**Radio-controlled field and orchard sprayer, 180 L**

**Who needs it, and why**
- Small fruit and vegetable growers, who now walk the rows with a hose or knapsack and breathe the spray.
- They want a four-wheeled sprayer that one person steers by radio, standing clear of the mist.

**Work**
- Carries 180 L of spray liquid and empties it in under 15 minutes, at 15 bar.
- Sprays standing crop from 0.6 to 1.8 m above the ground. Setting the height by hand is fine.
- Works half-days away from mains power: up to 4 h of spraying, with 2 h of driving on level soil.
- Drives full at 0.5 m/s or more, and climbs 10 degrees on firm soil.
- Turns round in a 2 m headland.
- Radio control from 100 m in the open.

**Size and mass**
- At most 1.6 m long, 850 mm wide and 2.0 m high when stowed.
- At most 320 kg empty, for the growers' trailers.
- At least 200 mm clear of the ground. Wheel tracks no wider than 80 mm, to spare the crop.

**Environment and safety**
- Mud, standing water, rain, spray chemicals, branches.
- One button on the machine stops travel, spray and any engine, even if the electronics fail.
- A dead machine can be pushed away by hand.

**Business**
- 100 a year, in lots from five.
- Factory cost: 6,000 euros at most.
- Made by a small welding and sheet-metal shop with two welders. Tooling money covers four simple moulds at most.

# The design

## What the field asks of the wheels

I allow 280 kg empty, so 460 kg full. With a rolling resistance of 0.1, the 10 degree slope takes 460 × 9.81 × (sin 10° + 0.1 cos 10°) × 0.325 / 4 = 100 N m per wheel, as the mean of four.

| Steering | At the 2 m headland | Verdict |
|---|---|---|
| Steered front wheels, 35 degrees | front corner sweeps about 3.7 m | too wide, and needs knuckles |
| Skid steering, four driven wheels | corners sweep 1.6 m | chosen |

Skidding costs torque. With the wheels 770 mm apart lengthways and 650 mm across, each needs 460 × 9.81 / 4 × 0.385 / 0.504 × 0.325 = 280 N m times the ground's friction. Side forces also shift weight to one diagonal, so the peak must lie well above this mean.

## Engine for the spray, batteries for the wheels

The pump gives 20 L/min, and at 15 bar that is 0.5 kW of hydraulic power. An electric pump at 60% efficiency would use 3.3 kWh in 4 h. With 70% of a lead battery usable, that means about 100 kg more batteries and a machine near 370 kg. A petrol engine of 3.6 kW, with the pump flanged to its shaft, weighs 20 kg with the pump. It also needs no belt or guard.

Driving on the level takes 460 × 9.81 × 0.1 × 0.50 = 230 W at the wheels, or about 390 W from the batteries with losses and brakes. Two 12 V 80 Ah batteries hold 1.92 kWh: 1.92 × 0.7 / 0.39 = 3.4 h. I take lead rather than lithium for the cost aim.

## Getting 146 N m to a wheel

A 250 W gearmotor at 80:1 gives 59 N m, so it can't sit directly on the axle. A chain on 15 and 38 teeth raises this to 58.9 × 38/15 × 0.98 = 146 N m rated and 390 N m peak, at 14.8 r/min or 0.50 m/s. Gears of 63:1 would drive at 0.64 m/s, but their peak of 310 N m would turn the full machine on the spot only up to a friction of about 0.6.

- **Chain, 08B:** the motor's peak of 159 N m on the small sprocket pulls with 159 / 0.0305 = 5.2 kN, against a breaking load of 17.8 kN; wear life is still to be worked out. Slots let the motor rise 9 mm as the chain wears.
- **Axle, C45:** 32 mm hexagon bar, turned to 30 mm in two 6206 bearings. The wheel stands 97 mm outside the outer bearing's middle. In a hard turn on uneven ground, with the weight on one diagonal and a friction of 0.68, bending in the upright plane is (2,256 × 97 + 990 × 325) / 2,651 = 204 MPa. The drive's pull and torque bring the stress to about 240 MPa, and rolling reverses the bending. With the sharp shoulder at the hexagon, fatigue life isn't shown: a radius there has to be sized.
- **Leg:** a 60 × 30 × 2 mm tube and a 6 mm motor plate join the bearing tube to a top plate. Four M10 screws hold each drive under the chassis, so it is built on the bench.
- **Brakes:** spring-applied, on the motors. A hand lever lifts each one, so that a dead machine can be pushed. With all four lifted on a 10 degree slope, the full machine runs off with up to 460 × 9.81 × sin 10° = 780 N on hard ground, so the levers need one grip that brakes all four wheels when let go; an uphill pair alone could slide. The pull and travel of the four levers, and a run for their cables, have still to be worked out. The model that follows lacks this grip and the stouter mast that I ask for below; they hold up its release.

The wheels are 650 mm high and 70 mm wide. Their solid rubber can't go flat, though it cushions less than air. The lowest fixed parts are the chain cases, 325 − 89.7 = 235 mm above the ground.

## Keeping 180 L upright

The tank sits high, because the drives and batteries fill the space between the wheels. The 42 kg of batteries hang low in a cage. I estimate the full machine's centre of mass at 0.75 m, so it tips sideways at atan(325/750) = 23 degrees.

The tank measures 610 × 794 × 452 mm outside with 5 mm walls. It holds about 195 L below the neck, and upright recesses stiffen it. Its front posts stand on the front axle's cross member. The rails are 30 × 30 × 2 mm tube. At the tank's rear posts, tank and batteries bend each by about 490 × 605 × 166 / 770 + 103 × 166 = 81,000 N mm; over 1,900 mm³ that is 43 MPa at rest and 128 MPa in a 3 g bump, against 235 MPa for S235. Twist on uneven ground and fatigue at the welds have yet to be added.

## Reaching standing crop

A horizontal boom would spray the tops only. Two upright lances with four nozzles each, and a bent wand with two more below, put twelve nozzles between about 0.5 and 1.7 m. A slider on the mast lifts them by up to 400 mm. Knobs, wing nuts and one lock bolt do the setting; motors would add cost for something the brief leaves to the hand.

The mast is 22 × 3 mm stainless tube. A 100 N pull on the raised crossbar, 930 mm above the foot, gives 93,000 / 753 = 124 MPa.

## Liquid, wiring and the stop

Liquid runs from the sump through a three-way cock and a 0.3 mm filter to the pump, then through an electric valve to both lances. The regulator's surplus returns to the tank's floor and stirs it. Hose loops pay out as the lances rise.

Each motor has one cable with a keyed plug; the rear motors' cables lie in hooks inside the rails. Controller, contactor and board sit under a gasketed hood in the front box. The receiver stands on a post, with its aerial above the tank's guards. One stop loop feeds the coils of the contactor, brake relay, spray valve and ignition relay, so opening it needs no processor.

## What a welding shop makes, a hundred times a year

| Pieces | Material | Process, and what it asks |
|---|---|---|
| Chassis, cage, tank stand, legs | S235 | sawn box tube, few sizes; welded |
| Plates, tray, battery floors | S235 | laser and folding |
| Front box, chain cases | DC01, 1.5 mm | laser, folding, rolling |
| Bearing tubes | S235 | turned; both seats bored in one pass after welding |
| Axles | C45 | hexagon bar, turned and milled |
| Wheels | S235 | rolled 32 mm tube rim, coped spokes |
| Tyres | natural rubber | moulded on the wheel; ring mould with an open middle |
| Tank | HDPE | rotational moulding; ports welded on from outside |
| Hood | ABS | formed sheet, with draft |
| Mast, lances, wands | stainless 304 | sawn, drilled, bent |
| Lance clamps and jaws | PA12 | printed from powder; no moulds for 200 a year |
| Pads, washers, gasket | EPDM, NBR, foam | laser cut |
| Control board | FR4 | circuit board to our own layout |

Gearmotors, chains, bearings, engine, pump, valves, nozzles, batteries and the other controls are bought.

## Building and servicing

1. Weld and coat the chassis; fit the spray valve and the pump set.
2. Fit the control case, then the four drives and their chain cases.
3. Raise the front box and fit the wheels.
4. Slide each battery in along the ground on its own floor, jack it into the cage and bolt it from below; then bolt a catch under each end of the floor.
5. Fit the tank, hoses, mast and lances.

The filter opens with the cock shut. The chains are reached from below, with the machine jacked up onto blocks under all four wheels, and chocked: the chain cases come off downward, in front after the front box.

## Check against the brief

| Target | Verdict |
|---|---|
| 180 L | met, about 195 L below the neck |
| Under 15 min at 15 bar | 11 min at an estimated 16 L/min; to be tested |
| Crop from 0.6 to 1.8 m | nozzle heights met, about 0.5 to 2.1 m; coverage to be tested |
| 4 h spraying, 2 h driving | engine can be refuelled; 3.4 h driving estimated; to be tested |
| 0.5 m/s | not shown: 0.50 m/s at the motors' rated speed, with nothing to spare for slip or low batteries; the speed under level load must come from the motor's curve; to be tested |
| 10 degree slope | takes 100 of the rated 146 N m on firm soil; grip to be tested |
| 2 m headland | 1.6 m swept with the lances upright, up to a friction of about 0.68; to be tested on soil |
| 100 m radio | to be tested |
| 1.6 m × 850 mm × 2.0 m | met: 1,420 × 750 × 1,728 mm, over end bolts and stowed lances |
| 320 kg | about 280 kg estimated; to be weighed |
| 200 mm clearance, 80 mm tracks | met: 235 mm and 70 mm |
| Stop button | provided by the loop, but a broken kill wire would leave the engine running, so it needs a second path or a check at each start; to be tested |
| Pushed by hand | missed until the brake levers have their common grip, as the machine can run off on a slope; rolling alone takes 0.1 × 460 × 9.81 = 450 N full or 275 N drained, and turning the gears and motors adds to that, so it may also need a release at the wheels; effort to be tested |
| 6,000 euros | not costed; served by lead batteries, hand setting, welded tube and printed clamps |
| Four moulds | met: tank, tyre and hood |
| Mud, water, chemicals, branches | branches missed, as one can bend the mast or a lance; bearings and the control case's plugs are sealed, battery plugs and chain cases aren't watertight, so the plugs need seals and the cases drain holes; to be tested |
| 100 a year with two welders | hours not costed; lots from five still to be agreed with the moulders |

Weak spots, open wherever a change or a trial is named:
- Above a friction of about 0.68, by estimate, the full machine turns in an arc, not on the spot. Peak torque lasts 20 s. The gears of 80:1 give 80 / 63 = 1.27 times the torque of 63:1, but the shifted weight grows with friction too, so that serves up to about 0.6 × √1.27 = 0.68. The brief's 0.5 m/s allows no lower gear, and more grip asks for stronger motors, once the growers' soils are measured.
- The wheels have no encoders, so the operator corrects drift; whether that keeps to a row is to be tried.
- Batteries come out only from below, with a jack. With the four bolts out, 21 kg would drop 277 mm to the ground, so a 4 mm catch under each end of the floor holds it until the jack takes it. Then both catches are slackened and turned outward.
- A snag of about 170 N on the raised crossbar bends the mast. It needs a stouter tube, with foot and sleeve to match, sized for the pull of branches measured in an orchard. If no clamp slips, about 40 N on one lance's top bends the lance at the nozzle hole above its jaw, so the clamps have to be set by trial to slip first.
- The printed clamps crack if their screws are overtightened, and creep slackens them: a tightening torque has to be worked out, or metal sleeves fitted.

design.py (build123d, millimetres) builds the pieces and their assembly, and ends with product, the parts list, where each made piece names the folder of its shop programs. Its other words: bodies: what moves as one, the first standing still; joins: how the copies of a body hold; joints: a tree, each at 0 in the pose drawn; stops: copies that meet at the end of a range; couples: gears, screws, belts and cables; rolls: how it runs on the floor; cables: drawn only; order: each copy with the way it comes from, and how far; show: about six seconds of the product at work; along: threaded on before the wire is fixed; carries: the load of its use; yearly: how many are made in a year; spec: the ratings, loads, sizes and flows of such a product; drives: what moves each axis; tools: tool points with their payload. Part 1 of 4:

FILE: design.py
"""Radio-controlled sprayer, 180 L: four driven lug wheels, a petrol pump set, and a mast with two lances."""
import math

from build123d import *

# x runs across the machine, y along it with the mast at -y; "near" is the side at -x.

# ---- Axes
WHEEL_R, WHEELBASE, TRACK = 325, 770, 650
AXLE_Y = WHEELBASE / 2
SIDES = (-1, 1)
CORNERS = [(-1, -1), (1, -1), (-1, 1), (1, 1)]  # side, end
SPOKE_ANGLES = [150, 71, 212, 15]

# ---- Wheel: a steel core in a moulded tyre
TYRE_W, TYRE_BORE_R, TYRE_BORE_W, TYRE_LIP = 70, 237, 56, 2
TYRE_SIDE_R, TYRE_SIDE_W, TYRE_BEAD_R = 254, 62, 270  # the hollow side wall, and the bead at its shoulder
TYRE_SHOULDER_R, TYRE_SHOULDER_W, TYRE_RAMP_R, TYRE_RAMP_W = 279, 58, 294, 28
RIDGE_W, NOTCH_R, NOTCH_FLOOR, NOTCH_MOUTH = 5, 309, 14, 30  # the middle ridge is notched between the lugs
LUGS, LUG_ROOT_R, LUG_ROOT_W = 18, 268, 66  # lugs on each half, staggered
LUG_FOOT_R, LUG_FOOT_W, LUG_HOLLOW = 298, 42, 3  # at the ridge; the flanks are hollow, and run out into the tread
LUG_TOP_W, LUG_TIP_R, LUG_TIP_W = 10, 316, 4
DENT_R, DENT_W, DENT_DEEP = (279, 309), 36, 4  # in each lug's end
COLLAR_D, COLLAR_L, COLLAR_FOOT_D = 29, 24, 46  # rubber round the spokes' ends
RIM_R, RIM_D, RIM_WALL = 262, 32, 2.5  # round tube, which bears the mould's pressure
HUB_D, HUB_NOSE_D, HUB_ENDS, HUB_SCREW_Z = 50, 45, (-32, 34), 27
HUB_CAP_D, HUB_CAP_T, HUB_CAP_Z, HUB_SCREW_L = 40, 5, 32, 10  # the end bolt clamps the cap on the axle's end
HEX_AF, HEX_PLAY = 32, 0.15
SPOKES, SPOKE_D, SPOKE_WALL, WELD_GAP = 4, 25, 3, 0.4
COPE_D = RIM_D + 2 * WELD_GAP
SPOKE_FOOT = math.sqrt(COPE_D ** 2 - SPOKE_D ** 2) / 2  # where the coped end begins, from the rim's middle
SPOKE_L = RIM_R - SPOKE_FOOT - HUB_D / 2
DISC_D, DISC_T = 160, 5

# ---- Chassis
TUBE_WALL, TUBE_R = 2, 3
CRUSH_D, CRUSH_HOLE, TAPPING_PILOT = 16, 16, 3.8  # sleeves that take a bolt's pull, and the hole for a 4.8 sheet screw
RAIL, RAIL_X, RAIL_Z = 30, 225, 560
RAIL_FRONT, RAIL_REAR = -604, 620
RAIL_TOP, RAIL_UNDER, HALF_W = RAIL_Z + RAIL / 2, RAIL_Z - RAIL / 2, RAIL_X + RAIL / 2
MEMBER_L, AXLE_MEMBER_W, AXLE_MEMBER_WALL = 2 * RAIL_X - RAIL, 60, 4
BUMPER_H, BUMPER_Z, TOW_X, TOW_D = 50, 557, 150, 10
DRIVE_LUG_W, DRIVE_LUG_T, DRIVE_LUG_L = 30, 12, 140
DRIVE_SCREW_X, DRIVE_SCREW_Y = (62, 220), 54  # over the motor plate and over the leg
DECK_T, DECK_W, DECK_FRONT = 2, 418, -529
DECK_Z = RAIL_TOP + DECK_T
MAST_PLATE_T, MAST_PLATE_H, MAST_PLATE_REAR = 4, 49, -530
FOOT_D, FOOT_H, FOOT_NECK_D = 55, 28, 35
FOOT_NECK_L, FOOT_FLOOR, FOOT_DRAIN = 45, 5, 8
FOOT_Z = RAIL_TOP + MAST_PLATE_T
HOOP_Y, HOOP_TOP = 505, 985
HOOP_PANEL_L, HOOP_PANEL_W, HOOP_PANEL_T, HOOP_PANEL_AT = 190, 80, 5, (-95, 480)
STATION_X, RELAY_X, STATION_Y = -135, -42, 470
STATION_EAR, BOX_EAR, HOOP_CLIP_Z = 43, 30, (670, 880)
AERIAL_X, AERIAL_TOP, AERIAL_CLIP_Z = 170, 1290, (1050, 1210)  # a post lifts the aerial over the tank and its guards
AERIAL_PLATE_L, AERIAL_PLATE_W = 80, 36
HOOK_W, HOOK_T, HOOK_REACH, HOOK_LIP = 20, 2, 54, 16  # cable hooks inside the rails
HOOK_Y, HOOK_Z, HOOK_BACK = (-120, 40), 521.5, 48

# ---- Tank stand
POST, POST_X, BEARER_Y, CORNER_POST_AT = 25, 185, (-372.5, 219.5), (-222.5, 332)
MEMBER_Y = (-500, BEARER_Y[1], RAIL_REAR - RAIL / 2)
TRAY_W, TRAY_L, TRAY_H, TRAY_T = 638, 820, 125, 2
TRAY_BEND, TRAY_Y, TRAY_Z, TRAY_GAP = 6, -60, 793, 0.3
TRAY_DRAINS, DRAIN_D = (540, 760), 12
BEARER_UNDER, GUARD_X, GUARD_TOP = TRAY_Z - POST, TRAY_W / 2 + POST / 2, 1305
GUARD_L = BEARER_Y[1] - BEARER_Y[0] + POST
HANDLE_D, HANDLE_W, HANDLE_OUT, HANDLE_BEND = 8, 128, 35, 16
HANDLE_Z, HANDLE_THREAD_L, HANDLE_DRILL_L = 906, 10, 12
PAD_L, PAD_W, PAD_T, PAD_Y = 540, 60, 3, (-355, -75, 195)
CHOCK_W, CHOCK_H, CHOCK_T = 60, 40, 8  # they keep the tank's fittings off the tray
CHOCK_X, CHOCK_Y, CHOCK_Z = 210, 305, 850  # from the tray's middle
TANK_W, TANK_L, TANK_H, TANK_WALL = 610, 794, 452, 5
TANK_CORNER, TANK_TOP_R, TANK_FOOT_R = 55, 32, 25
TANK_Z = TRAY_Z + TRAY_T + PAD_T
SADDLE_FLAT, SADDLE_W, SADDLE_DEEP, SADDLE_R = 240, 350, 20, 60
RECESS_W, RECESS_H, RECESS_DEEP = 104, 316, 12
RECESS_R, RECESS_Y = 24, 165
NECK_D, NECK_H, NECK_R = 222, 14, 8
NECK_ROOT_R, MOUTH_D, LID_RING_T = 5, 160, 4
LID_SCREWS, LID_SCREW_R, LID_PILOT = 6, 96, 3.2
LID_SEAL_T, LID_SEAL_SET = 3, 2  # foam, free and squeezed
NECK_TOP = TANK_H - SADDLE_DEEP + NECK_H
OUTLET_AT, RETURN_AT, PORT_ROOM = (243, 272), (62, 262), 8
SUMP_D, SUMP_DEEP, SUMP_WALL = 66, 12, 4  # the floor drains into a sump under it
OUTLET_HOLE, RETURN_HOLE, PORT_FLANGE, PORT_FLANGE_T, PORT_THREAD_L = 50, 13, 16, 3, 12
FILTER_X, FILTER_Z, FILTER_OUT, FILTER_PORT = 203, 850, 28, 40  # on the tray's rear wall
FILTER_SCREWS, FILTER_DROP = [(-15, 32), (15, 32)], 15
BOWL_D, BOWL_L, BOWL_Z, BOWL_THREAD, BOWL_THREAD_L = 46, 64, -14, 40, 10

# ---- Battery cage and side panels
CAGE_Y, CAGE_X, CAGE_Z = 152.5, HALF_W - POST / 2, 280
CAGE_GAP = 2 * CAGE_Y - POST
TIE_T, TIE_Z = 5, 530
FLOOR_T, FLOOR_LIP, FLOOR_TAB, FLOOR_BOLT_X = 3, 22, 80, 64  # each battery stands on a floor that is bolted on from below
CATCH_DROP, CATCH_T, CATCH_W, CATCH_REACH = 4, 4, 20, 26  # a catch under each end of the floor, 1 mm clear of it, for when its bolts are out
BATTERY_W, BATTERY_L, BATTERY_H = 170, 260, 211  # group 24
BATTERY_X, BATTERY_POST, POST_DEEP = 120, (-62, 98), 12
BATTERY_TOP = CAGE_Z + BATTERY_H
TERMINAL_H, FUSE_W, FUSE_H, LUG_REACH = 4, 22, 13, 30
LUG_T, LUG_HOLE, FUSE_LUG_HOLE = 2, 8.4, 10.5  # lugs for M8 and M10
BUSH_D, BUSH_T, BUSH_COLLAR_D, BUSH_COLLAR_L = 18, 4, 10.3, 1.6  # the collar is shorter than the lug is thick
HOLD_W, HOLD_T, HOLD_TOP = 30, 6, 570
HOLD_PAD_L, HOLD_PAD_T, HOLD_PAD_SET = 140, 6, 4  # foam, free and squeezed
HOLD_X, HOLD_Z = (MEMBER_L - HOLD_T) / 2, BATTERY_TOP + HOLD_PAD_SET + HOLD_T / 2  # the bar's middle line
POWER_X, POWER_Z, POWER_POLE, POWER_SCREW_Z = 40, 440, 11, (28, 52)  # the batteries' sockets, mouth down
POWER_W, POWER_T, POWER_L, POWER_IN = 47, 20, 64, 20
SOCKET_PLATE_W, SOCKET_PLATE_T, SOCKET_PLATE_Z = 130, 5, (455, 570)
STRAP_W, STRAP_T, STRAP_L, STRAP_Z = 40, 3, 334, 440
PANEL_T, PANEL_TOP, PANEL_TOP_W = 2, 532, 72
PANEL_W, PANEL_KNEE_Z = 120, 380
PANEL_Y = CAGE_Y + POST / 2
LINK_W, LINK_H, LINK_T = 54, 72, 2
LINK_Y, LINK_PITCH = 204, (30, 46)
LINK_Z = RAIL_Z - LINK_PITCH[1] / 2
ISOLATOR_AT, ISOLATOR_SCREW, SOCKET_AT = (207, 447), 20, (198, 388)

# ---- Drive leg, in its own frame: x outward from the machine's middle, z up from the axle
LEG_W, LEG_T, LEG_X = 60, 30, 220
AXLE_TUBE_D, AXLE_TUBE_L, AXLE_TUBE_X = 70, 166, 72
BEARING_D, BEARING_BORE, BEARING_W, BEARING_RING = 62, 30, 16, 42  # 6206-2RS
BEARING_X, SEAT_D = (91, 220), BEARING_D + 0.02  # one bore, H7: two circlips hold the inner bearing; the outer one slides to its place
MOUTH_PLAY = 0.2  # the inner bearing drops freely through the tube's end
CIRCLIP_T, CIRCLIP_GROOVE_D, CIRCLIP_GROOVE_W = 2, 65, 2.15  # DIN 472
CIRCLIP_B, CIRCLIP_LUG, CIRCLIP_GAP, CIRCLIP_HOLE = 5.5, 7.3, 8, 2.5
GROOVE_Z = (BEARING_X[0] - AXLE_TUBE_X - CIRCLIP_GROOVE_W, BEARING_X[0] - AXLE_TUBE_X + BEARING_W)  # where each begins, from the tube's inner end
SPACER_D, SPACER_BORE, RING_D = 35, 31, 40
RING_BORE, RING_T = 30.2, 4
SPACER_L, SPROCKET_GAP = BEARING_X[1] - BEARING_X[0] - BEARING_W, 16
AXLE_X, AXLE_THREAD = 10, 20
AXLE_L = TRACK / 2 + HUB_CAP_Z - AXLE_X
AXLE_THREAD_L, RELIEF_D, RELIEF_W = 27, 16, 4
AXLE_HEX_Z = BEARING_X[1] + BEARING_W + RING_T - AXLE_X
END_THREAD, END_THREAD_L, END_DRILL, END_DRILL_L = 16, 30, 14, 38
KEY_W, KEY_H, KEY_L, MOTOR_KEY_L = 8, 7, 32, 25  # DIN 6885
KEY_DEEP, KEYWAY_END = 4, 61.5  # the axle's keyway is open at the thread
TOP_PLATE_T, TOP_PLATE_W, TOP_PLATE_X = 6, 136, (2, 240)
TOP_EAR_W, TOP_EAR_X = 242, 80
TOP_PLATE_Z = RAIL_UNDER - DRIVE_LUG_T - TOP_PLATE_T - WHEEL_R
MOTOR_PLATE_T, MOTOR_PLATE_R, MOTOR_FACE_X = 6, 88, 80
MOTOR_BOLTS, SLACKEN, TIGHTEN = 68, 3, 9
CHAIN_PITCH, CHAIN_LINKS, CHAIN_ROLLER, CHAIN_H = 12.7, 48, 8.51, 11.8  # 08B-1
CHAIN_INNER, CHAIN_PIN, CHAIN_W = 7.75, 4.45, 17
WHEEL_TEETH, MOTOR_TEETH, TOOTH_W = 38, 15, 7.2
WHEEL_SPROCKET_L, MOTOR_SPROCKET_L = 36, 28
CHAIN_X = BEARING_X[0] - SPROCKET_GAP - WHEEL_SPROCKET_L + TOOTH_W / 2
GEARBOX_W, GEARBOX_L, MOTOR_DROP, MOTOR_D = 78, 96, 40, 76
MOTOR_REACH, OUTPUT_D, OUTPUT_L, OUTPUT_KEY_X = 200, 25, 43, -27
RELEASE_L, RELEASE_TURN = 70, 40  # the lever that lifts the brake by hand
LEAD_AT = (90, 130, -72)  # where the lead leaves the gearmotor's terminal box
CASE_T, CASE_BEND, CASE_PLAY, CASE_SCREW = 1.5, 2, 0.2, (60, 112)

# ---- Front box
BOX_W, BOX_T, BOX_FRONT, BOX_REAR = 406, 1.5, -633, -172
BOX_Z, BOX_TOP, BOX_R, BOX_BEND = 280, 530, 100, 2
BOX_BOLT_Y, BOX_TAB_W, BOX_SLOT_W = (-565, -230), 44, 76
BOX_NOTCH, BOX_CORNER_W, BOX_CORNER_H = (150, 6), 48, 22
BOX_WINDOW = (166, 170)  # lets the chain case through
BOX_HAND_HOLE, BOX_HAND_AT = (110, 50), (125, -215)  # under the brakes' levers

# ---- Control case, in the front box
PLATE_Y, PLATE_W, PLATE_T, PLATE_UNDER = -514, 396, 2, 305
PLATE_FLANGE, PLATE_BEND, STUD_X, STUD_Y = 28, 2, 100, -497
HOOD_Z, HOOD_W, HOOD_H = 416, 374, 184
HOOD_DEEP, HOOD_T, HOOD_R = 70, 2, 16
HOOD_DRAFT, HOOD_RIM_H = 5, 222
GASKET_T, HOOD_LIFT = 6, 4  # the hood stops on its standoffs, with the foam squeezed by a third
HOOD_SCREWS = [(x, z) for z in (-102, 102) for x in range(-180, 181, 90)]
PLUG_X, PLUG_Z, INTERLOCK_X = 166, (378, 413, 448, 481), -130  # front motor, rear motor, battery, signals
PLUG_L, CONNECTORS = 56, {"Motor": (25, 23, 28), "Power": (20, 20, 24), "Signal": (16, 12, 20)}  # threads in the plate and in the plug, and the plug's diameter
CONTROLLER_Z, CONTROLLER_W, CONTROLLER_H = 382, 130, 80
CONTROLLER_DEEP, CONTROLLER_EAR = 48, (73, 29)
CONTACTOR_AT, CONTACTOR_EAR = (-105, PLUG_Z[2]), 29
BOARD_AT, BOARD_W, BOARD_H = (20, 466), 120, 70
BOARD_T, BOARD_HOLES, BOARD_LIFT = 1.6, (110, 60), 6
BOARD_PLUGS = {"panel": (-50, 18), "interlock": (-40, 29), "coil": (-50, -6), "valve": (50, 18), "drive": (0, -26), "plus": (-34, -26), "minus": (-30, -26),
               "load": (-50, -18), "near brakes": (-20, -26), "far brakes": (36, -26)}  # from the board's middle

# ---- Engine and pump
ENGINE_X, ENGINE_Y, CRANK_Z = -26, 430, 106
CRANK_D, CRANK_L, ENGINE_FLANGE = 20, 53, 92
ENGINE_FEET = [(x, y) for x in (-37, -113) for y in (-66, 96)]  # in the engine's frame
BUFFER_H, BUFFERS = 20, [(x, y) for x in (-130, 95) for y in (312, 575)]
ENGINE_PLATE_T, ENGINE_PLATE_RIM = 6, 20
ENGINE_Z = DECK_Z + BUFFER_H + ENGINE_PLATE_T
PUMP_X, PUMP_W, PUMP_H = -40, 100, 132  # from the engine's flange
PUMP_FRONT, COVER, COVER_T, COVER_SCREW = -140, 54, 5, 44
INLET_AT, DELIVERY_AT, RISER_AT, RISER_FOOT = (126, -90, -58), (84, -122, 36), (-129, -98, 19), -50
REGULATOR_H, BYPASS_X, REGULATOR_KNOB_X = 44, -37, -12  # from the top of the riser
RISER_THREAD_L, UNION_NUT_L = 12, 27
SUCTION_D, SUCTION_TAIL, RETURN_TAIL, TAIL_L = 20, 15, 9, 16  # hose, and the tails that the hoses are pushed on

# ---- Mast and lances
MAST_Y, MAST_D, MAST_WALL = -568, 22, 3
MAST_TOP = 1700
MAST_Z = FOOT_Z - FOOT_NECK_L + FOOT_FLOOR
SLEEVE_D, SLEEVE_WALL, SLEEVE_L, SLEEVE_Z = 28, 2.5, 206, 945
SLEEVE_SCREW_Z, BAR_Z, STUB_REACH = (31, 72), 1137, 200
STOP_W, STOP_T, STOP_L, STOP_TURN = 10, 5, 30, 32  # the sleeve lands on it before a wand reaches a tyre or the bumper
FRICTION_BORE, FRICTION_T, FRICTION_SET = 22, 1.5, 1.3  # rubber under the swivel, free and squeezed
SET_SCREW_L, SET_BITE = 16, 0.04  # the set screws' tips are drawn tight into the tube
SET_SEAT = MAST_D / 2 + SET_SCREW_L - SET_BITE
ARM_L, ARM_KNOB, ARM_CLAMP, ARM_OUT = 215, 28, 145, (60, 28)
CLAMP_W, CLAMP_T, CLAMP_GAP, CLAMP_TOP = 42, 22, 1.5, 38
CLAMP_SCREW_Z, CAP_T, PIVOT_DROP = 23, 20, 55
CLAMP_SCREWS = [(-10, -CLAMP_SCREW_Z), (10, -CLAMP_SCREW_Z)]
TOP_SINK, SCREW_SINK, PIVOT_SINK = 5, 7, 8  # counterbores
SWIVEL_T, SWIVEL_H, SWIVEL_L, BOSS_D = 12, 48, 72, 40
BOSS_H, LANCE_X, LANCE_OUT, JAW_KNOB_X = 32, 40, 16, 58
JAW_TOE, JAW_HEEL, JAW_T = 24, 5, 14
LANCE_D, LANCE_WALL, LANCE_Z, LANCE_L = 14, 1.5, 800, 925
NOZZLES, NOZZLE_Z, NOZZLE_PITCH, NOZZLE_HOLE = 4, 835, 290, 5
LANCE_PLUG_L, LANCE_PLUG_HEAD = 10, 3
SWIVEL_Y = -CLAMP_T - FRICTION_SET
LANCE_Y = MAST_Y + SWIVEL_Y - LANCE_OUT
G14, G14_PITCH, WATERWAY = 13.157, 1.337, 8  # G1/4 pipe thread, sealed and set to its angle with anaerobic sealant
G14_L, G14_DEEP = 9, 10  # male and female
G12, G34, G_PITCH = 20.955, 26.441, 1.814  # G1/2 and G3/4; on the tank's ports they are sealed, and set to their angle, with PTFE cord
COUPLING_Z, TEE_L, TEE_BRANCH = 785, 35, 22
COCK_L, ELBOW_LEG, ELBOW_PORT = 33, 35, 15
NIPPLE_L, SOCKET_L, HOSE_END_L = 25, 22, 54
BRANCH_Z = COUPLING_Z - TEE_BRANCH
ELBOW_Z = COUPLING_Z - TEE_L - COCK_L - ELBOW_LEG
WAND_OUT = ELBOW_PORT + NIPPLE_L + ELBOW_LEG
WAND_D, WAND_WALL, WAND_DROP, WAND_BEND = 10, 1.5, 125, 30
WAND_ANGLE, WAND_TAIL, WAND_NOZZLE, WAND_HOLE, WAND_TURN = 30, 24, 65, 4, 25
WAND_Z = ELBOW_Z - ELBOW_PORT - SOCKET_L + 12
VALVE_AT, VALVE_IN, VALVE_OUT = (130, -440), (-35, 15), (30, 35)  # ports: along y, above the deck
VALVE_EARS, VALVE_EAR_T = (-61, 56), 4
Y_STEM, Y_RISE, Y_ARM, Y_LEAN = 137, 24, 24, 15
HOSE_D, HOSE_X, CLIP_Y = 15, -160, (150, 40, -250)
CLIP_BAND, CLIP_REACH = 2.3, {6: 11.5, 15: 14.5, 18: 16}  # P-clips by size: from the axis to the screw
HOSE_Z, UNION_D, UNION_L = DECK_Z + HOSE_D / 2 + CLIP_BAND, 18, 88
UNION_AT, UNION_NUT = (-37, 205, DECK_Z + UNION_D / 2 + CLIP_BAND), 24
PANEL_CABLE_D, GROMMETS, GROMMET_HOLE = 6, [(PLUG_X, -475), (-196, 480)], 14

CLEAR = {3: 3.4, 4: 4.5, 5: 5.5, 6: 6.6, 8: 9, 10: 11}
HEXAGON = {4: (7, 3.2), 5: (8, 4.7), 6: (10, 5.2), 8: (13, 6.8), 16: (24, 14.8), 20: (30, 18)}  # across flats, nut's height
X, Y, Z = Vector(1, 0, 0), Vector(0, 1, 0), Vector(0, 0, 1)
CUT, BASE = Mode.SUBTRACT, (Align.CENTER, Align.CENTER, Align.MIN)


def pitch_r(teeth):
    return CHAIN_PITCH / 2 / math.sin(math.pi / teeth)


def chain_centres():
    """The distance between the sprockets at which the chain closes, and the slope of its runs."""
    centres = 10 * CHAIN_PITCH
    for _ in range(20):
        slope = math.asin((pitch_r(WHEEL_TEETH) - pitch_r(MOTOR_TEETH)) / centres)
        wrapped = WHEEL_TEETH * (0.5 + slope / math.pi) + MOTOR_TEETH * (0.5 - slope / math.pi)
        centres = (CHAIN_LINKS - wrapped) * CHAIN_PITCH / 2 / math.cos(slope)
    return centres, slope


CENTRES, CHAIN_SLOPE = chain_centres()
CHAIN_RUN = CENTRES * math.cos(CHAIN_SLOPE) / CHAIN_PITCH  # in pitches


# ---- Features, added to the part that is being built
def frame(at, z=Z, x=None):
    return Plane(origin=at, z_dir=z, x_dir=x).location


def rod(d, at, way, length, mode=Mode.ADD):
    with Locations(frame(at, way)):
        Cylinder(d / 2, length, align=BASE, mode=mode)


def bore(d, at, way, length):
    rod(d, at, way, length, CUT)


def hexagon(af, at, way, length, mode=Mode.ADD):
    with BuildSketch(Plane(origin=at, z_dir=way)) as flats:
        RegularPolygon(af / 2, 6, major_radius=False)
    extrude(flats.sketch, amount=length, mode=mode)


def block(xs, ys, zs, r=0, along=Axis.Z, mode=Mode.ADD):
    """A box between limits, with the edges along one axis rounded."""
    (x0, x1), (y0, y1), (z0, z1) = sorted(xs), sorted(ys), sorted(zs)
    box = Solid.make_box(x1 - x0, y1 - y0, z1 - z0, Plane(origin=(x0, y0, z0)))
    add(box.fillet(r, box.edges().filter_by(along)) if r else box, mode=mode)


def turned(profile, on=Plane.XZ, mode=Mode.ADD):
    """Revolves a closed list of (radius, height) about the plane's upright axis."""
    with BuildSketch(on) as half:
        with BuildLine():
            Polyline(*profile, close=True)
        make_face()
    revolve(half.sketch, Axis(on.origin, on.y_dir), mode=mode)


def box_tube(w, h, length, wall=TUBE_WALL):
    r = TUBE_R * wall / TUBE_WALL
    with BuildSketch() as section:
        RectangleRounded(w, h, r)
        RectangleRounded(w - 2 * wall, h - 2 * wall, r - wall, mode=CUT)
    extrude(section.sketch, amount=length)


def round_tube(d, wall, length):
    with BuildSketch() as section:
        Circle(d / 2)
        Circle(d / 2 - wall, mode=CUT)
    extrude(section.sketch, amount=length)


def folded(line, radius, thick, on):
    """The section of a folded sheet, from the corners of its middle line and the bends' inner radius."""
    with BuildSketch(on) as section:
        with BuildLine():
            FilletPolyline(*line, radius=radius + thick / 2)
        trace(line_width=thick)
    return section.sketch


def holes(d, places):
    """Round holes in the sketch that is being drawn."""
    with Locations(*places):
        Circle(d / 2, mode=CUT)


def grid(a, b):
    return [(i * a / 2, j * b / 2) for j in SIDES for i in SIDES]


def plain_tube(w, h, length, wall=TUBE_WALL):
    with BuildPart() as tube:
        box_tube(w, h, length, wall)
    return tube.part


def plain_ring(outer, inner, length):
    with BuildPart() as ring:
        round_tube(outer, (outer - inner) / 2, length)
    return ring.part


# ---- Chassis; tubes run along z
def make_side_rail():
    with BuildPart() as rail:
        box_tube(RAIL, RAIL, RAIL_REAR - RAIL_FRONT)
        for y in BOX_BOLT_Y:
            bore(CRUSH_HOLE, (0, -RAIL / 2, y - RAIL_FRONT), Y, RAIL)
        for s in SIDES:  # for the link plate
            bore(TAPPING_PILOT, (RAIL / 2, 0, LINK_Y + s * LINK_PITCH[0] / 2 - RAIL_FRONT), -X, TUBE_WALL)
    return rail.part


def make_crush_sleeve():
    return plain_ring(CRUSH_D, CLEAR[8], RAIL)


def make_bumper():
    with BuildPart() as bumper:
        box_tube(RAIL, BUMPER_H, 2 * HALF_W)
        for s in SIDES:
            bore(TOW_D, (RAIL / 2, 0, HALF_W + s * TOW_X), -X, TUBE_WALL)
    return bumper.part


def make_cross_member():
    return plain_tube(RAIL, RAIL, MEMBER_L)


def make_axle_member():
    return plain_tube(AXLE_MEMBER_W, RAIL, MEMBER_L, AXLE_MEMBER_WALL)


def make_drive_lug():
    with BuildPart() as lug:
        with BuildSketch():
            Rectangle(DRIVE_LUG_W, DRIVE_LUG_L)
            holes(10, [(0, s * DRIVE_SCREW_Y) for s in SIDES])  # M10
        extrude(amount=DRIVE_LUG_T)
    return lug.part


CLIP_SCREWS = [*[(HOSE_X + CLIP_REACH[HOSE_D], y) for y in CLIP_Y], (UNION_AT[0] + UNION_L / 3, UNION_AT[1] - CLIP_REACH[UNION_D])]
TRAY_POSTS = [(s * POST_X, y) for y in BEARER_Y for s in SIDES]
DECK_STUDS = [(VALVE_AT[0], VALVE_AT[1] + y) for y in VALVE_EARS]


def make_deck():
    with BuildPart() as deck:
        with BuildSketch():
            with Locations((0, (DECK_FRONT + RAIL_REAR) / 2)):
                Rectangle(DECK_W, RAIL_REAR - DECK_FRONT)
            with Locations(*TRAY_POSTS):  # the posts stand on the members below
                RectangleRounded(POST + 2, POST + 2, TUBE_R, mode=CUT)
            holes(CLEAR[8], BUFFERS)
            holes(GROMMET_HOLE, GROMMETS)
            holes(TAPPING_PILOT, CLIP_SCREWS)
            holes(6, DECK_STUDS)
        extrude(amount=DECK_T)
    return deck.part


def make_cable_hook():
    """Its back lies on the rail's inner face at x = 0."""
    t = HOOK_T
    with BuildPart() as hook:
        extrude(folded([(t / 2, HOOK_BACK), (t / 2, t / 2), (HOOK_REACH, t / 2), (HOOK_REACH, HOOK_LIP)], t, t, Plane.XZ), amount=HOOK_W / 2, both=True)
    return hook.part


def make_mast_plate():
    t, rear = MAST_PLATE_T, MAST_PLATE_REAR - MAST_Y - MAST_PLATE_T / 2
    with BuildPart() as plate:
        extrude(folded([(RAIL_FRONT - MAST_Y, t / 2), (rear, t / 2), (rear, MAST_PLATE_H)], t, t, Plane.YZ), amount=HALF_W, both=True)
        bore(FOOT_NECK_D + 0.4, (0, 0, 0), Z, t)
        for s in SIDES:
            bore(CLEAR[8], (s * RAIL_X, BOX_BOLT_Y[0] - MAST_Y, 0), Z, t)
    return plate.part


FOOT_BORE = MAST_D + 0.5


def make_mast_foot():
    r, neck, floor = FOOT_D / 2, FOOT_NECK_D / 2, FOOT_FLOOR - FOOT_NECK_L
    with BuildPart() as foot:
        turned([(FOOT_DRAIN / 2, -FOOT_NECK_L), (neck - 1, -FOOT_NECK_L), (neck, 1 - FOOT_NECK_L), (neck, 0), (r, 0), (r, FOOT_H - 1), (r - 1, FOOT_H),
                (FOOT_BORE / 2 + 1, FOOT_H), (FOOT_BORE / 2, FOOT_H - 1), (FOOT_BORE / 2, floor), (FOOT_DRAIN / 2, floor)])
        bore(8, (0, 0, FOOT_H / 2), -X, r)  # M8
    return foot.part


def make_hoop_post_far():
    return plain_tube(RAIL, RAIL, HOOP_TOP - RAIL - RAIL_TOP)


def make_hoop_post_near():
    with BuildPart() as post:
        add(make_hoop_post_far())
        for z in HOOP_CLIP_Z:  # for the cable's clips
            bore(TAPPING_PILOT, (RAIL / 2, 0, z - RAIL_TOP), -X, TUBE_WALL)
    return post.part


def make_hoop_top():
    return plain_tube(RAIL, RAIL, 2 * HALF_W)


HOOP_SCREWS = [(x + s * ear, STATION_Y) for x, ear in ((STATION_X, STATION_EAR), (RELAY_X, BOX_EAR)) for s in SIDES]


def make_hoop_panel():
    with BuildPart() as panel:
        with BuildSketch():
            RectangleRounded(HOOP_PANEL_L, HOOP_PANEL_W, 6)
            holes(5, [(x - HOOP_PANEL_AT[0], y - HOOP_PANEL_AT[1]) for x, y in HOOP_SCREWS])  # M5
        extrude(amount=HOOP_PANEL_T)
    return panel.part


def make_aerial_post():
    with BuildPart() as post:
        box_tube(POST, POST, AERIAL_TOP - HOOP_TOP)
        for z in AERIAL_CLIP_Z:
            bore(TAPPING_PILOT, (-POST / 2, 0, z - HOOP_TOP), X, TUBE_WALL)
    return post.part


def make_aerial_plate():
    with BuildPart() as plate:
        with BuildSketch():
            RectangleRounded(AERIAL_PLATE_L, AERIAL_PLATE_W, 6)
            holes(5, [(s * BOX_EAR, 0) for s in SIDES])  # M5
        extrude(amount=HOOP_PANEL_T)
    return plate.part


# ---- Tank stand
def make_tray_post():
    return plain_tube(POST, POST, BEARER_UNDER - RAIL_TOP)


def make_corner_post():
    return plain_tube(POST, POST, TRAY_Z - RAIL_TOP)


def make_tray_bearer():
    return plain_tube(POST, POST, TRAY_W)


def make_tray_runner():
    # between the bearers, under the middle of the tank
    return plain_tube(POST, POST, GUARD_L - 2 * POST)


def make_tray_rib():
    # between the runners, under the middle pad
    return plain_tube(POST, POST, 2 * POST_X - POST)


def make_guard_post():
    return plain_tube(POST, POST, GUARD_TOP - POST - BEARER_UNDER)


def make_guard_top():
    return plain_tube(POST, POST, GUARD_L)


SUMP_AT, RETURN_PORT_AT = ((x, y - TRAY_Y) for x, y in (OUTLET_AT, RETURN_AT))  # from the tank's middle


def make_tray():
    # A floor with four walls folded up. The corners stay open at the bends, to drain; the welded seams above are drawn as gaps
    t, edge = TRAY_T, TRAY_T + TRAY_BEND + TRAY_GAP
    with BuildPart() as tray:
        for on, half, reach in ((Plane.XZ, (TRAY_W - t) / 2, TRAY_L / 2), (Plane.YZ, (TRAY_L - t) / 2, TRAY_W / 2)):
            extrude(folded([(-half, TRAY_H), (-half, t / 2), (half, t / 2), (half, TRAY_H)], TRAY_BEND, t, on), amount=reach - edge, both=True)
        for i, j in grid(2, 2):  # the walls run on to the corners above the bends
            block((i * (TRAY_W / 2 - t), i * TRAY_W / 2), (0, j * (TRAY_L / 2 - t - TRAY_GAP)), (edge + t, TRAY_H))
            block((0, i * (TRAY_W / 2 - t - TRAY_GAP)), (j * (TRAY_L / 2 - t), j * TRAY_L / 2), (edge + t, TRAY_H))
        with BuildSketch():
            for at, d in ((SUMP_AT, SUMP_D), (RETURN_PORT_AT, G12 + PORT_FLANGE)):
                with Locations(at):
                    Circle((d + PORT_ROOM) / 2)
            with Locations(*grid(*TRAY_DRAINS)):
                Circle(DRAIN_D / 2)
        extrude(amount=t, mode=CUT)
        for s in SIDES:
            bore(CLEAR[5], (s * HANDLE_W / 2, -TRAY_L / 2, HANDLE_Z - TRAY_Z), Y, t)
        for x, z in FILTER_SCREWS:
            bore(CLEAR[5], (FILTER_X + x, TRAY_L / 2, FILTER_Z + z - TRAY_Z), -Y, t)
    return tray.part


def make_handle():
    with BuildPart() as handle:
        with BuildLine() as path:
            FilletPolyline((-HANDLE_W / 2, 0), (-HANDLE_W / 2, -HANDLE_OUT), (HANDLE_W / 2, -HANDLE_OUT), (HANDLE_W / 2, 0), radius=HANDLE_BEND)
        with BuildSketch(Plane(origin=(-HANDLE_W / 2, 0, 0), z_dir=-Y)):
            Circle(HANDLE_D / 2)
        sweep(path=path.wire())
        for s in SIDES:
            bore(5, (s * HANDLE_W / 2, 0, 0), -Y, HANDLE_THREAD_L)  # M5
            bore(4.2, (s * HANDLE_W / 2, 0, 0), -Y, HANDLE_DRILL_L)
    return handle.part


def make_tank_pad():
    with BuildPart() as pad:
        with BuildSketch():
            RectangleRounded(PAD_L, PAD_W, 5)
        extrude(amount=PAD_T)
    return pad.part


def make_tank_chock():
    with BuildPart() as chock:
        with BuildSketch():
            RectangleRounded(CHOCK_W, CHOCK_H, 5)
        extrude(amount=CHOCK_T)
    return chock.part


def tank_form(inset=0):
    """The closed moulding's outside, or the room that lies so far inside it."""
    top, saddle = TANK_H - inset, TANK_H - SADDLE_DEEP - inset
    shift = inset * math.tan(math.atan2(2 * SADDLE_DEEP, SADDLE_W - SADDLE_FLAT) / 2)
    grow = inset * math.tan(math.radians(22.5))
    with BuildPart() as recess:
        with BuildSketch():
            RectangleRounded(RECESS_W + 2 * grow, 2 * (RECESS_H + grow), RECESS_R + grow)
        extrude(amount=RECESS_DEEP, taper=45)
        fillet(recess.faces().sort_by(Axis.Z)[-1].edges(), RECESS_DEEP + inset)
    with BuildPart() as form:
        with BuildSketch(Plane.YZ) as side:
            half = [(TANK_L / 2 - inset, inset), (TANK_L / 2 - inset, top), (SADDLE_W / 2 + shift, top), (SADDLE_FLAT / 2 + shift, saddle)]
            Polygon(*half, *[(-y, z) for y, z in reversed(half)], align=None)
            fillet([v for v in side.vertices() if abs(abs(v.X) - half[2][0]) < 0.01], SADDLE_R - inset)
            fillet([v for v in side.vertices() if abs(abs(v.X) - half[3][0]) < 0.01], SADDLE_R / 3 + inset)
        extrude(amount=TANK_W / 2 - inset, both=True)
        fillet(form.edges().filter_by(Axis.Z), TANK_CORNER - inset)
        fillet([e for e in form.edges() if e.bounding_box().min.Z > saddle - 1 and (abs(e.center().X) > 1 or abs(e.center().Y) > SADDLE_W)], TANK_TOP_R - inset)
        fillet(form.faces().sort_by(Axis.Z)[0].edges(), TANK_FOOT_R - inset)
        walls = [(s * X, (s * TANK_W / 2, y, 0)) for s in SIDES for y in (-RECESS_Y, RECESS_Y)] + [(s * Y, (0, s * TANK_L / 2, 0)) for s in SIDES]
        for out, at in walls:  # upright recesses stiffen the walls
            with Locations(frame(Vector(at) - out * inset, -out, Z.cross(out))):
                add(recess.part, mode=CUT)
        rod(NECK_D - 2 * inset, (0, 0, saddle), Z, NECK_H)
        for at, radius in (((0, 0, saddle + NECK_H), NECK_R - inset), ((0, 0, saddle), NECK_ROOT_R + inset)):
            fillet(form.edges().filter_by(GeomType.CIRCLE).sort_by(lambda e: (e.arc_center - Vector(at)).length)[0], radius)
    return form.part


TANK_PORTS = [((*SUMP_AT, 0), OUTLET_HOLE), ((*RETURN_PORT_AT, 0), RETURN_HOLE)]


def make_tank():
    with BuildPart() as tank:
        add(tank_form())
        add(tank_form(TANK_WALL), mode=CUT)
        bore(MOUTH_D, (0, 0, NECK_TOP), -Z, 2 * TANK_WALL)
        with PolarLocations(LID_SCREW_R, LID_SCREWS):
            bore(LID_PILOT, (0, 0, NECK_TOP), -Z, TANK_WALL + 1)
        for at, d in TANK_PORTS:
            bore(d, at, Z, 2 * TANK_WALL)
    return tank.part


# ---- Battery cage
def make_cage_post():
    with BuildPart() as post:
        box_tube(POST, POST, RAIL_UNDER - CAGE_Z)
        bore(CRUSH_HOLE, (-POST / 2, 0, STRAP_Z - CAGE_Z), X, POST)
    return post.part


def make_post_sleeve():
    return plain_ring(CRUSH_D, CLEAR[8], POST)


FLOOR_BOLTS = grid(2 * FLOOR_BOLT_X, 2 * CAGE_Y)
BOSS_X, CROSS_L = [s * BATTERY_X + t * FLOOR_BOLT_X for s in SIDES for t in SIDES], 2 * CAGE_X - POST


def make_cage_cross():
    with BuildPart() as cross:
        box_tube(POST, POST, CROSS_L)
        for x in (*BOSS_X, -BATTERY_X, BATTERY_X):
            bore(CRUSH_HOLE, (0, -POST / 2, CROSS_L / 2 + x), Y, POST)
    return cross.part


def make_floor_boss():
    return plain_ring(CRUSH_D, 8, POST)  # M8


def make_catch_boss():
    # It stands out under the cage, so that the catch passes below the battery's floor
    return plain_ring(CRUSH_D, 8, POST + CATCH_DROP)  # M8


def make_cage_side():
    return plain_tube(POST, POST, CAGE_GAP)


def make_cage_tie():
    with BuildPart() as tie:
        Box(POST, CAGE_GAP, TIE_T, align=BASE)
    return tie.part


def make_battery_floor():
    """A lip along each side and a tab at each end hold the battery; four ears lie under the cage."""
    t, side, end = FLOOR_T, BATTERY_W / 2 + 1.5 * FLOOR_T, BATTERY_L / 2 + 1.5 * FLOOR_T
    with BuildPart() as floor:
        with BuildSketch():
            RectangleRounded(BATTERY_W - 2 * t, 2 * CAGE_Y + POST, 6)
            with Locations(*[(0, s * CAGE_Y) for s in SIDES]):
                Rectangle(FLOOR_TAB + 2 * t, 2 * (CAGE_Y + t) - BATTERY_L, mode=CUT)
            holes(CLEAR[8], FLOOR_BOLTS)
        extrude(amount=t)
        for on, half, reach in ((Plane.XZ, side, BATTERY_L / 2 - 2 * t), (Plane.YZ, end, FLOOR_TAB / 2)):
            extrude(folded([(-half, FLOOR_LIP), (-half, t / 2), (half, t / 2), (half, FLOOR_LIP)], t, t, on), amount=reach, both=True)
    return floor.part


def make_battery_catch():
    """It reaches under the battery's floor along x; slackened and turned outward, it lets the battery down."""
    with BuildPart() as catch:
        with BuildSketch():
            with Locations((CATCH_REACH / 2, 0)):
                SlotCenterToCenter(CATCH_REACH, CATCH_W)
            holes(CLEAR[8], [(0, 0)])
        extrude(amount=CATCH_T)
    return catch.part


def make_hold_down_bar():
    """It hangs between the rails; the floors' bolts draw the batteries up against its pads."""
    top = HOLD_TOP - HOLD_Z
    with BuildPart() as bar:
        extrude(folded([(-HOLD_X, top), (-HOLD_X, 0), (HOLD_X, 0), (HOLD_X, top)], HOLD_T, HOLD_T, Plane.XZ), amount=HOLD_W / 2, both=True)
    return bar.part


def make_hold_down_pad():
    with BuildPart() as pad:
        with BuildSketch():
            RectangleRounded(HOLD_PAD_L, HOLD_W, 2)
        extrude(amount=HOLD_PAD_T)
    return pad.part


POWER_SCREWS = [(s * POWER_X, POWER_Z + z - SOCKET_PLATE_Z[0]) for z in POWER_SCREW_Z for s in SIDES]


def make_socket_plate():
    with BuildPart() as plate:
        with BuildSketch():
            RectangleRounded(SOCKET_PLATE_W, SOCKET_PLATE_Z[1] - SOCKET_PLATE_Z[0], 6, align=(Align.CENTER, Align.MIN))
            holes(5, POWER_SCREWS)  # M5
        extrude(amount=SOCKET_PLATE_T)
    return plate.part


def make_strap():
    with BuildPart() as strap:
        with BuildSketch():
            RectangleRounded(STRAP_L, STRAP_W, 2)
            with Locations((-CAGE_Y, 0), (CAGE_Y, 0)):
                SlotOverall(13, CLEAR[8], mode=CUT)
        extrude(amount=STRAP_T)
    return strap.part


def on_panel(y, z):
    return y - PANEL_Y, z - CAGE_Z


LINK_SCREWS = [(LINK_Y + a, LINK_Z + b) for a, b in grid(*LINK_PITCH)]
ISOLATOR_SCREWS = [(ISOLATOR_AT[0] + s * ISOLATOR_SCREW, ISOLATOR_AT[1] + s * ISOLATOR_SCREW) for s in SIDES]


def make_side_panel():
    with BuildPart() as panel:
        with BuildSketch():
            Polygon((0, 0), (PANEL_W, 0), (PANEL_W, PANEL_KNEE_Z - CAGE_Z), (PANEL_TOP_W, PANEL_TOP - CAGE_Z), (0, PANEL_TOP - CAGE_Z), align=None)
            holes(TAPPING_PILOT, [on_panel(*p) for p in LINK_SCREWS[:2]])
        extrude(amount=PANEL_T)
    return panel.part


def make_switch_panel():
    with BuildPart() as panel:
        add(make_side_panel())
        with BuildSketch():
            for d, places in ((24, [ISOLATOR_AT]), (CLEAR[5], ISOLATOR_SCREWS), (16.4, [SOCKET_AT])):
                with Locations(*[on_panel(*p) for p in places]):
                    Circle(d / 2)
        extrude(amount=PANEL_T, mode=CUT)
    return panel.part


def make_link_plate():
    with BuildPart() as plate:
        with BuildSketch():
            RectangleRounded(LINK_W, LINK_H, 3)
            holes(CLEAR[5], grid(*LINK_PITCH))
        extrude(amount=LINK_T)
    return plate.part


# ---- Drive leg
LEG_FOOT = math.sqrt(AXLE_TUBE_D ** 2 - LEG_W ** 2) / 2  # where the coped end begins, above the axle


def make_leg():
    with BuildPart() as leg:
        box_tube(LEG_T, LEG_W, TOP_PLATE_Z - LEG_FOOT)
        bore(AXLE_TUBE_D, (-LEG_T / 2, 0, -LEG_FOOT), X, LEG_T)  # coped to the axle tube
    return leg.part


def make_axle_tube():
    r, seat, end = AXLE_TUBE_D / 2, SEAT_D / 2, AXLE_TUBE_L
    with BuildPart() as tube:
        turned([(seat + 1, 0), (r - 0.5, 0), (r, 0.5), (r, end - 0.5), (r - 0.5, end), (seat + 1, end), (seat, end - 1), (seat, 1)])
        bore(BEARING_D + MOUTH_PLAY, (0, 0, 0), Z, GROOVE_Z[0])
        for z in GROOVE_Z:
            bore(CIRCLIP_GROOVE_D, (0, 0, z), Z, CIRCLIP_GROOVE_W)
    return tube.part


CASE_SCREWS = [(CASE_SCREW[0], s * CASE_SCREW[1]) for s in SIDES]
DRIVE_SCREWS = [(x, s * DRIVE_SCREW_Y) for x in DRIVE_SCREW_X for s in SIDES]


def make_top_plate():
    inner, outer = TOP_PLATE_X
    with BuildPart() as plate:
        with BuildSketch() as outline:
            for reach, width in ((outer, TOP_PLATE_W), (TOP_EAR_X, TOP_EAR_W)):
                with Locations(((inner + reach) / 2, 0)):
                    Rectangle(reach - inner, width)
            fillet(outline.vertices(), 4)
            holes(CLEAR[10], DRIVE_SCREWS)
            holes(6, CASE_SCREWS)  # M6
        extrude(amount=TOP_PLATE_T)
    return plate.part


def make_motor_plate():
    """It carries the gearmotor in slots, to tighten the chain, and is one wall of the chain case; x points up."""
    with BuildPart() as plate:
        with BuildSketch():
            Circle(MOTOR_PLATE_R)
            Rectangle(TOP_PLATE_Z, 2 * MOTOR_PLATE_R, align=(Align.MIN, Align.CENTER))
            holes(AXLE_TUBE_D + 0.4, [(0, 0)])
            with Locations((CENTRES + (TIGHTEN - SLACKEN) / 2, 0)):
                SlotCenterToCenter(TIGHTEN + SLACKEN, OUTPUT_D + 6, mode=CUT)
                with Locations(*grid(MOTOR_BOLTS, MOTOR_BOLTS)):
                    SlotCenterToCenter(TIGHTEN + SLACKEN, CLEAR[8], mode=CUT)
        extrude(amount=MOTOR_PLATE_T)
    return plate.part


AXLE_PROFILE = [(AXLE_THREAD / 2 - 2, 0), (AXLE_THREAD / 2, 2), (AXLE_THREAD / 2, AXLE_THREAD_L), (RELIEF_D / 2, AXLE_THREAD_L), (RELIEF_D / 2, AXLE_THREAD_L + RELIEF_W),
                (BEARING_BORE / 2 - 0.5, AXLE_THREAD_L + RELIEF_W), (BEARING_BORE / 2, AXLE_THREAD_L + RELIEF_W + 0.5), (BEARING_BORE / 2, AXLE_HEX_Z)]
HEX_CHAMFER = 3


def make_axle():
    corner = HEX_AF / math.sqrt(3)
    with BuildPart() as axle:
        with BuildSketch():
            RegularPolygon(HEX_AF / 2, 6, major_radius=False)
        extrude(amount=AXLE_L)
        turned([(0, 0), *AXLE_PROFILE, (corner + 1, AXLE_HEX_Z), (corner + 1, AXLE_L - HEX_CHAMFER - 1), (corner - HEX_CHAMFER, AXLE_L), (0, AXLE_L)], mode=Mode.INTERSECT)
        with BuildSketch(Plane(origin=(BEARING_BORE / 2 - KEY_DEEP, 0, 0), x_dir=Z, z_dir=X)):
            SlotCenterToCenter(2 * KEYWAY_END, KEY_W)
        extrude(amount=KEY_H, mode=CUT)
        bore(END_THREAD, (0, 0, AXLE_L), -Z, END_THREAD_L)
        bore(END_DRILL, (0, 0, AXLE_L), -Z, END_DRILL_L)
    return axle.part


def make_bearing_spacer():
    return plain_ring(SPACER_D, SPACER_BORE, SPACER_L)


def make_sprocket_spacer():
    return plain_ring(SPACER_D, SPACER_BORE, SPROCKET_GAP)


def make_thrust_ring():
    return plain_ring(RING_D, RING_BORE, RING_T)


def make_chain_case():
    t, r = CASE_T, MOTOR_PLATE_R + CASE_PLAY
    wall, top, tip = r + t / 2, TOP_PLATE_Z - t / 2, TOP_EAR_W / 2
    with BuildPart() as case:
        with BuildSketch(Plane.YZ):
            Circle(r + t)
            Circle(r, mode=CUT)
            Rectangle(3 * r, 2 * r, align=(Align.CENTER, Align.MIN), mode=CUT)
        extrude(amount=MOTOR_FACE_X, both=True)
        for s in SIDES:
            extrude(folded([(s * wall, 0), (s * wall, top), (s * tip, top)], CASE_BEND, t, Plane.YZ), amount=MOTOR_FACE_X, both=True)
        for x, y in grid(2 * CASE_SCREW[0], 2 * CASE_SCREW[1]):
            bore(CLEAR[6], (x, y, TOP_PLATE_Z), -Z, t)
    return case.part


# ---- Wheel, about z
def make_rim():
    # The hoop's butt weld isn't drawn
    with BuildPart() as rim:
        Torus(RIM_R, RIM_D / 2)
        Torus(RIM_R, RIM_D / 2 - RIM_WALL, mode=CUT)
    return rim.part


def make_spoke():
    with BuildPart() as spoke:
        round_tube(SPOKE_D, SPOKE_WALL, SPOKE_L)
        bore(COPE_D, (-SPOKE_D, 0, -SPOKE_FOOT), X, 2 * SPOKE_D)  # coped to the rim
    return spoke.part


CAP_SEAT_D = HUB_CAP_D + WELD_GAP


def make_hub():
    (back, front), r, nose, seat, flat = HUB_ENDS, HUB_D / 2, HUB_NOSE_D / 2, CAP_SEAT_D / 2, HEX_AF / 2
    with BuildPart() as hub:
        turned([(flat + 1.5, back), (r - 1, back), (r, back + 1), (r, SPOKE_D / 2), (nose, SPOKE_D / 2), (nose, front - 0.5), (nose - 0.5, front),
                (seat, front), (seat, HUB_CAP_Z), (flat, HUB_CAP_Z), (flat, back + 1.5)])
        hexagon(HEX_AF + HEX_PLAY, (0, 0, back), Z, front - back, CUT)
        bore(8, (0, 0, HUB_SCREW_Z), Y, r)  # M8
    return hub.part


def make_hub_cap():
    return plain_ring(HUB_CAP_D, END_THREAD + 1, HUB_CAP_T)


def make_hub_disc():
    return plain_ring(DISC_D, HUB_NOSE_D + WELD_GAP, DISC_T)


def wheel_core():
    """The room that rim and spokes take in the tyre and its mould."""
    with BuildPart() as core:
        with BuildSketch(Plane.XZ):
            with Locations(Location((RIM_R, 0), 180)):
                Circle(RIM_D / 2)
        revolve(axis=Axis.Z)
        with PolarLocations(0, SPOKES):
            rod(SPOKE_D, (HUB_D / 2, 0, 0), X, RIM_R - HUB_D / 2)
    return core.part


def tyre_lug():
    """From the middle ridge, at z = 0, to the shoulder."""
    end = TYRE_W / 2 - 1
    with BuildPart() as lug:
        for z, root, tip in ((0, (LUG_FOOT_R, LUG_FOOT_W / 2), (WHEEL_R - 0.5, LUG_TOP_W / 2)), (end, (LUG_ROOT_R, LUG_ROOT_W / 2), (LUG_TIP_R, LUG_TIP_W / 2))):
            with BuildSketch(Plane.XY.offset(z)):
                with BuildLine():
                    for s in SIDES:
                        SagittaArc((root[0], s * root[1]), (tip[0], s * tip[1]), -s * LUG_HOLLOW)
                    for r, half in (root, tip):
                        Line((r, -half), (r, half))
                make_face()
        loft(ruled=True)
        with BuildSketch(Plane.XY.offset(end)):
            Polygon((DENT_R[0], -DENT_W / 2), (DENT_R[1], 0), (DENT_R[0], DENT_W / 2), align=None)
        extrude(amount=-DENT_DEEP, taper=45, mode=CUT)
    return lug.part

def tyre_form():
    bore_r, lip = TYRE_BORE_R, TYRE_BORE_W / 2
    with BuildPart() as collar:
        with BuildSketch():
            with BuildLine():
                flare = SagittaArc((bore_r - COLLAR_L, COLLAR_D / 2), (bore_r, COLLAR_FOOT_D / 2), -TYRE_LIP)
                Polyline(flare @ 1, (bore_r + TYRE_LIP, COLLAR_FOOT_D / 2), (bore_r + TYRE_LIP, 0), (bore_r - COLLAR_L, 0), flare @ 0)
            make_face()
        revolve(axis=Axis.X)
    with BuildPart() as form:
        with BuildSketch(Plane.XZ):
            with BuildLine():
                for s in SIDES:
                    edge = Line((bore_r, s * lip), (bore_r + TYRE_LIP, s * (lip + TYRE_LIP)))
                    wall = ThreePointArc(edge @ 1, (TYRE_SIDE_R, s * TYRE_SIDE_W / 2), (TYRE_BEAD_R - 2 * TYRE_LIP, s * (TYRE_W - 1) / 2))
                    bead = ThreePointArc(wall @ 1, (TYRE_BEAD_R, s * TYRE_W / 2), (TYRE_SHOULDER_R, s * TYRE_SHOULDER_W / 2))
                    ThreePointArc(bead @ 1, (TYRE_RAMP_R, s * TYRE_RAMP_W / 2), (WHEEL_R, s * RIDGE_W / 2))
                Line((WHEEL_R, -RIDGE_W / 2), (WHEEL_R, RIDGE_W / 2))
                SagittaArc((bore_r, -lip), (bore_r, lip), TYRE_LIP)
            make_face()
        revolve(axis=Axis.Z)
        with BuildSketch():
            with PolarLocations(0, 2 * LUGS, start_angle=90 / LUGS):
                Polygon((NOTCH_R, -NOTCH_FLOOR / 2), (WHEEL_R, -NOTCH_MOUTH / 2), (WHEEL_R, NOTCH_MOUTH / 2), (NOTCH_R, NOTCH_FLOOR / 2), align=None)
        extrude(amount=TYRE_W / 2, both=True, mode=CUT)
        lug = tyre_lug()
        for flip, start in ((0, 0), (180, 180 / LUGS)):
            with PolarLocations(0, LUGS, start_angle=start):
                add(lug, rotation=(flip, 0, 0))
        with PolarLocations(0, SPOKES):
            add(collar.part)
    return form.part


def make_tyre():
    with BuildPart() as tyre:
        add(tyre_form())
        add(wheel_core(), mode=CUT)
    return tyre.part


# ---- Front box, about the front axle
def make_box_side_far():
    t, x, under, top = BOX_T, BOX_W / 2, BOX_Z - WHEEL_R, BOX_TOP - WHEEL_R
    front, rear, tab = BOX_FRONT + AXLE_Y, BOX_REAR + AXLE_Y, RAIL_UNDER - WHEEL_R - t / 2
    with BuildPart() as side:
        with BuildSketch(Plane.YZ.offset(x - t)) as outline:
            Polygon((front, under), (rear, under), (rear, top), (front, top), align=None)
            fillet(outline.vertices().sort_by_distance((front, under, 0))[0], BOX_R)
            with Locations((front, top)):
                RectangleRounded(1.6 * BOX_CORNER_W, 2 * BOX_CORNER_H, BOX_CORNER_H - 2, mode=CUT)
            with Locations((0, top)):  # the slot slides up over the axle tube
                SlotCenterToCenter(2 * top, BOX_SLOT_W, rotation=90, mode=CUT)
                Rectangle(BOX_NOTCH[0], 2 * BOX_NOTCH[1], mode=CUT)
        extrude(amount=t)
        for y in BOX_BOLT_Y:
            on = Plane.XZ.offset(-y - AXLE_Y)
            extrude(folded([(x - t / 2, top - 1), (x - t / 2, tab), (HALF_W - 1, tab)], BOX_BEND, t, on), amount=BOX_TAB_W / 2, both=True)
            bore(CLEAR[8], (RAIL_X, y + AXLE_Y, tab - t), Z, 2 * t)
    return side.part


def make_box_side_near():
    with BuildPart() as side:
        add(make_box_side_far())
        mirror(about=Plane.YZ, mode=Mode.REPLACE)
    return side.part


def make_box_wrapper():
    t, half = BOX_T, BOX_W / 2 - BOX_T
    front, under, top = BOX_FRONT + AXLE_Y + t / 2, BOX_Z - WHEEL_R + t / 2, BOX_TOP - WHEEL_R
    with BuildPart() as wrapper:
        extrude(folded([(front, top), (front, under), (BOX_REAR + AXLE_Y, under)], BOX_R - t, t, Plane.YZ), amount=half, both=True)
        for s in SIDES:
            block((s * (half - BOX_CORNER_W), s * half), (front - t, front + t), (top - BOX_CORNER_H, top), mode=CUT)
        with BuildSketch(Plane.XY.offset(under)):
            RectangleRounded(*BOX_WINDOW, 3)
            with Locations(*[(s * BOX_HAND_AT[0], BOX_HAND_AT[1] + AXLE_Y) for s in SIDES]):
                SlotOverall(*BOX_HAND_HOLE)
        extrude(amount=t, both=True, mode=CUT)
    return wrapper.part


# ---- Control case, in the plate's frame: z out of its front face, y up from the hood's middle
def on_plate(x, z):
    return x, z - HOOD_Z


SOCKETS = {"Motor": [on_plate(s * PLUG_X, z) for z in PLUG_Z[:2] for s in SIDES], "Power": [on_plate(s * PLUG_X, PLUG_Z[2]) for s in SIDES],
           "Signal": [on_plate(x, PLUG_Z[3]) for x in (-PLUG_X, PLUG_X, INTERLOCK_X)]}
CONTROLLER_EARS = [on_plate(s * CONTROLLER_EAR[0], CONTROLLER_Z - CONTROLLER_EAR[1]) for s in SIDES]
CONTACTOR_EARS = [on_plate(CONTACTOR_AT[0], CONTACTOR_AT[1] + s * CONTACTOR_EAR) for s in SIDES]
BOARD_POSTS = [on_plate(BOARD_AT[0] + a, BOARD_AT[1] + b) for a, b in grid(*BOARD_HOLES)]
EAR_STUDS = CONTROLLER_EARS + CONTACTOR_EARS
HOOD_POST_D, BOARD_POST_D, BOARD_POST_THREAD = 7.1, 4.2, 4


def make_control_plate():
    t, top = PLATE_T, RAIL_UNDER - HOOD_Z - PLATE_T / 2
    with BuildPart() as plate:
        extrude(folded([(PLATE_UNDER - HOOD_Z, -t / 2), (top, -t / 2), (top, -PLATE_FLANGE)], PLATE_BEND, t, Plane.YZ), amount=PLATE_W / 2, both=True)
        with BuildSketch():
            for d, places in (*[(CONNECTORS[kind][0] + 0.4, at) for kind, at in SOCKETS.items()], (HOOD_POST_D, HOOD_SCREWS), (4, EAR_STUDS), (BOARD_POST_D, BOARD_POSTS)):
                with Locations(*places):
                    Circle(d / 2)
        extrude(amount=-t, mode=CUT)
        for s in SIDES:
            bore(8, (s * STUD_X, top - t, PLATE_Y - STUD_Y), Y, 2 * t)
    return plate.part


def make_hood_gasket():
    with BuildPart() as gasket:
        with BuildSketch():
            RectangleRounded(PLATE_W, HOOD_RIM_H, 6)
            RectangleRounded(HOOD_W - 2 * HOOD_T, HOOD_H - 2 * HOOD_T, HOOD_R - HOOD_T, mode=CUT)
            holes(HOOD_POST_D + 0.4, HOOD_SCREWS)
        extrude(amount=GASKET_T)
    return gasket.part


def hood_form(inset):
    """The hood's crown, standing on z = 0; set in by the wall, it is the forming tool's."""
    with BuildPart() as form:
        with BuildSketch():
            RectangleRounded(HOOD_W - 2 * inset, HOOD_H - 2 * inset, HOOD_R - inset)
        extrude(amount=HOOD_DEEP - inset, taper=HOOD_DRAFT)
        fillet(form.faces().sort_by(Axis.Z)[-1].edges(), HOOD_R / 2 - inset)
    return form.part
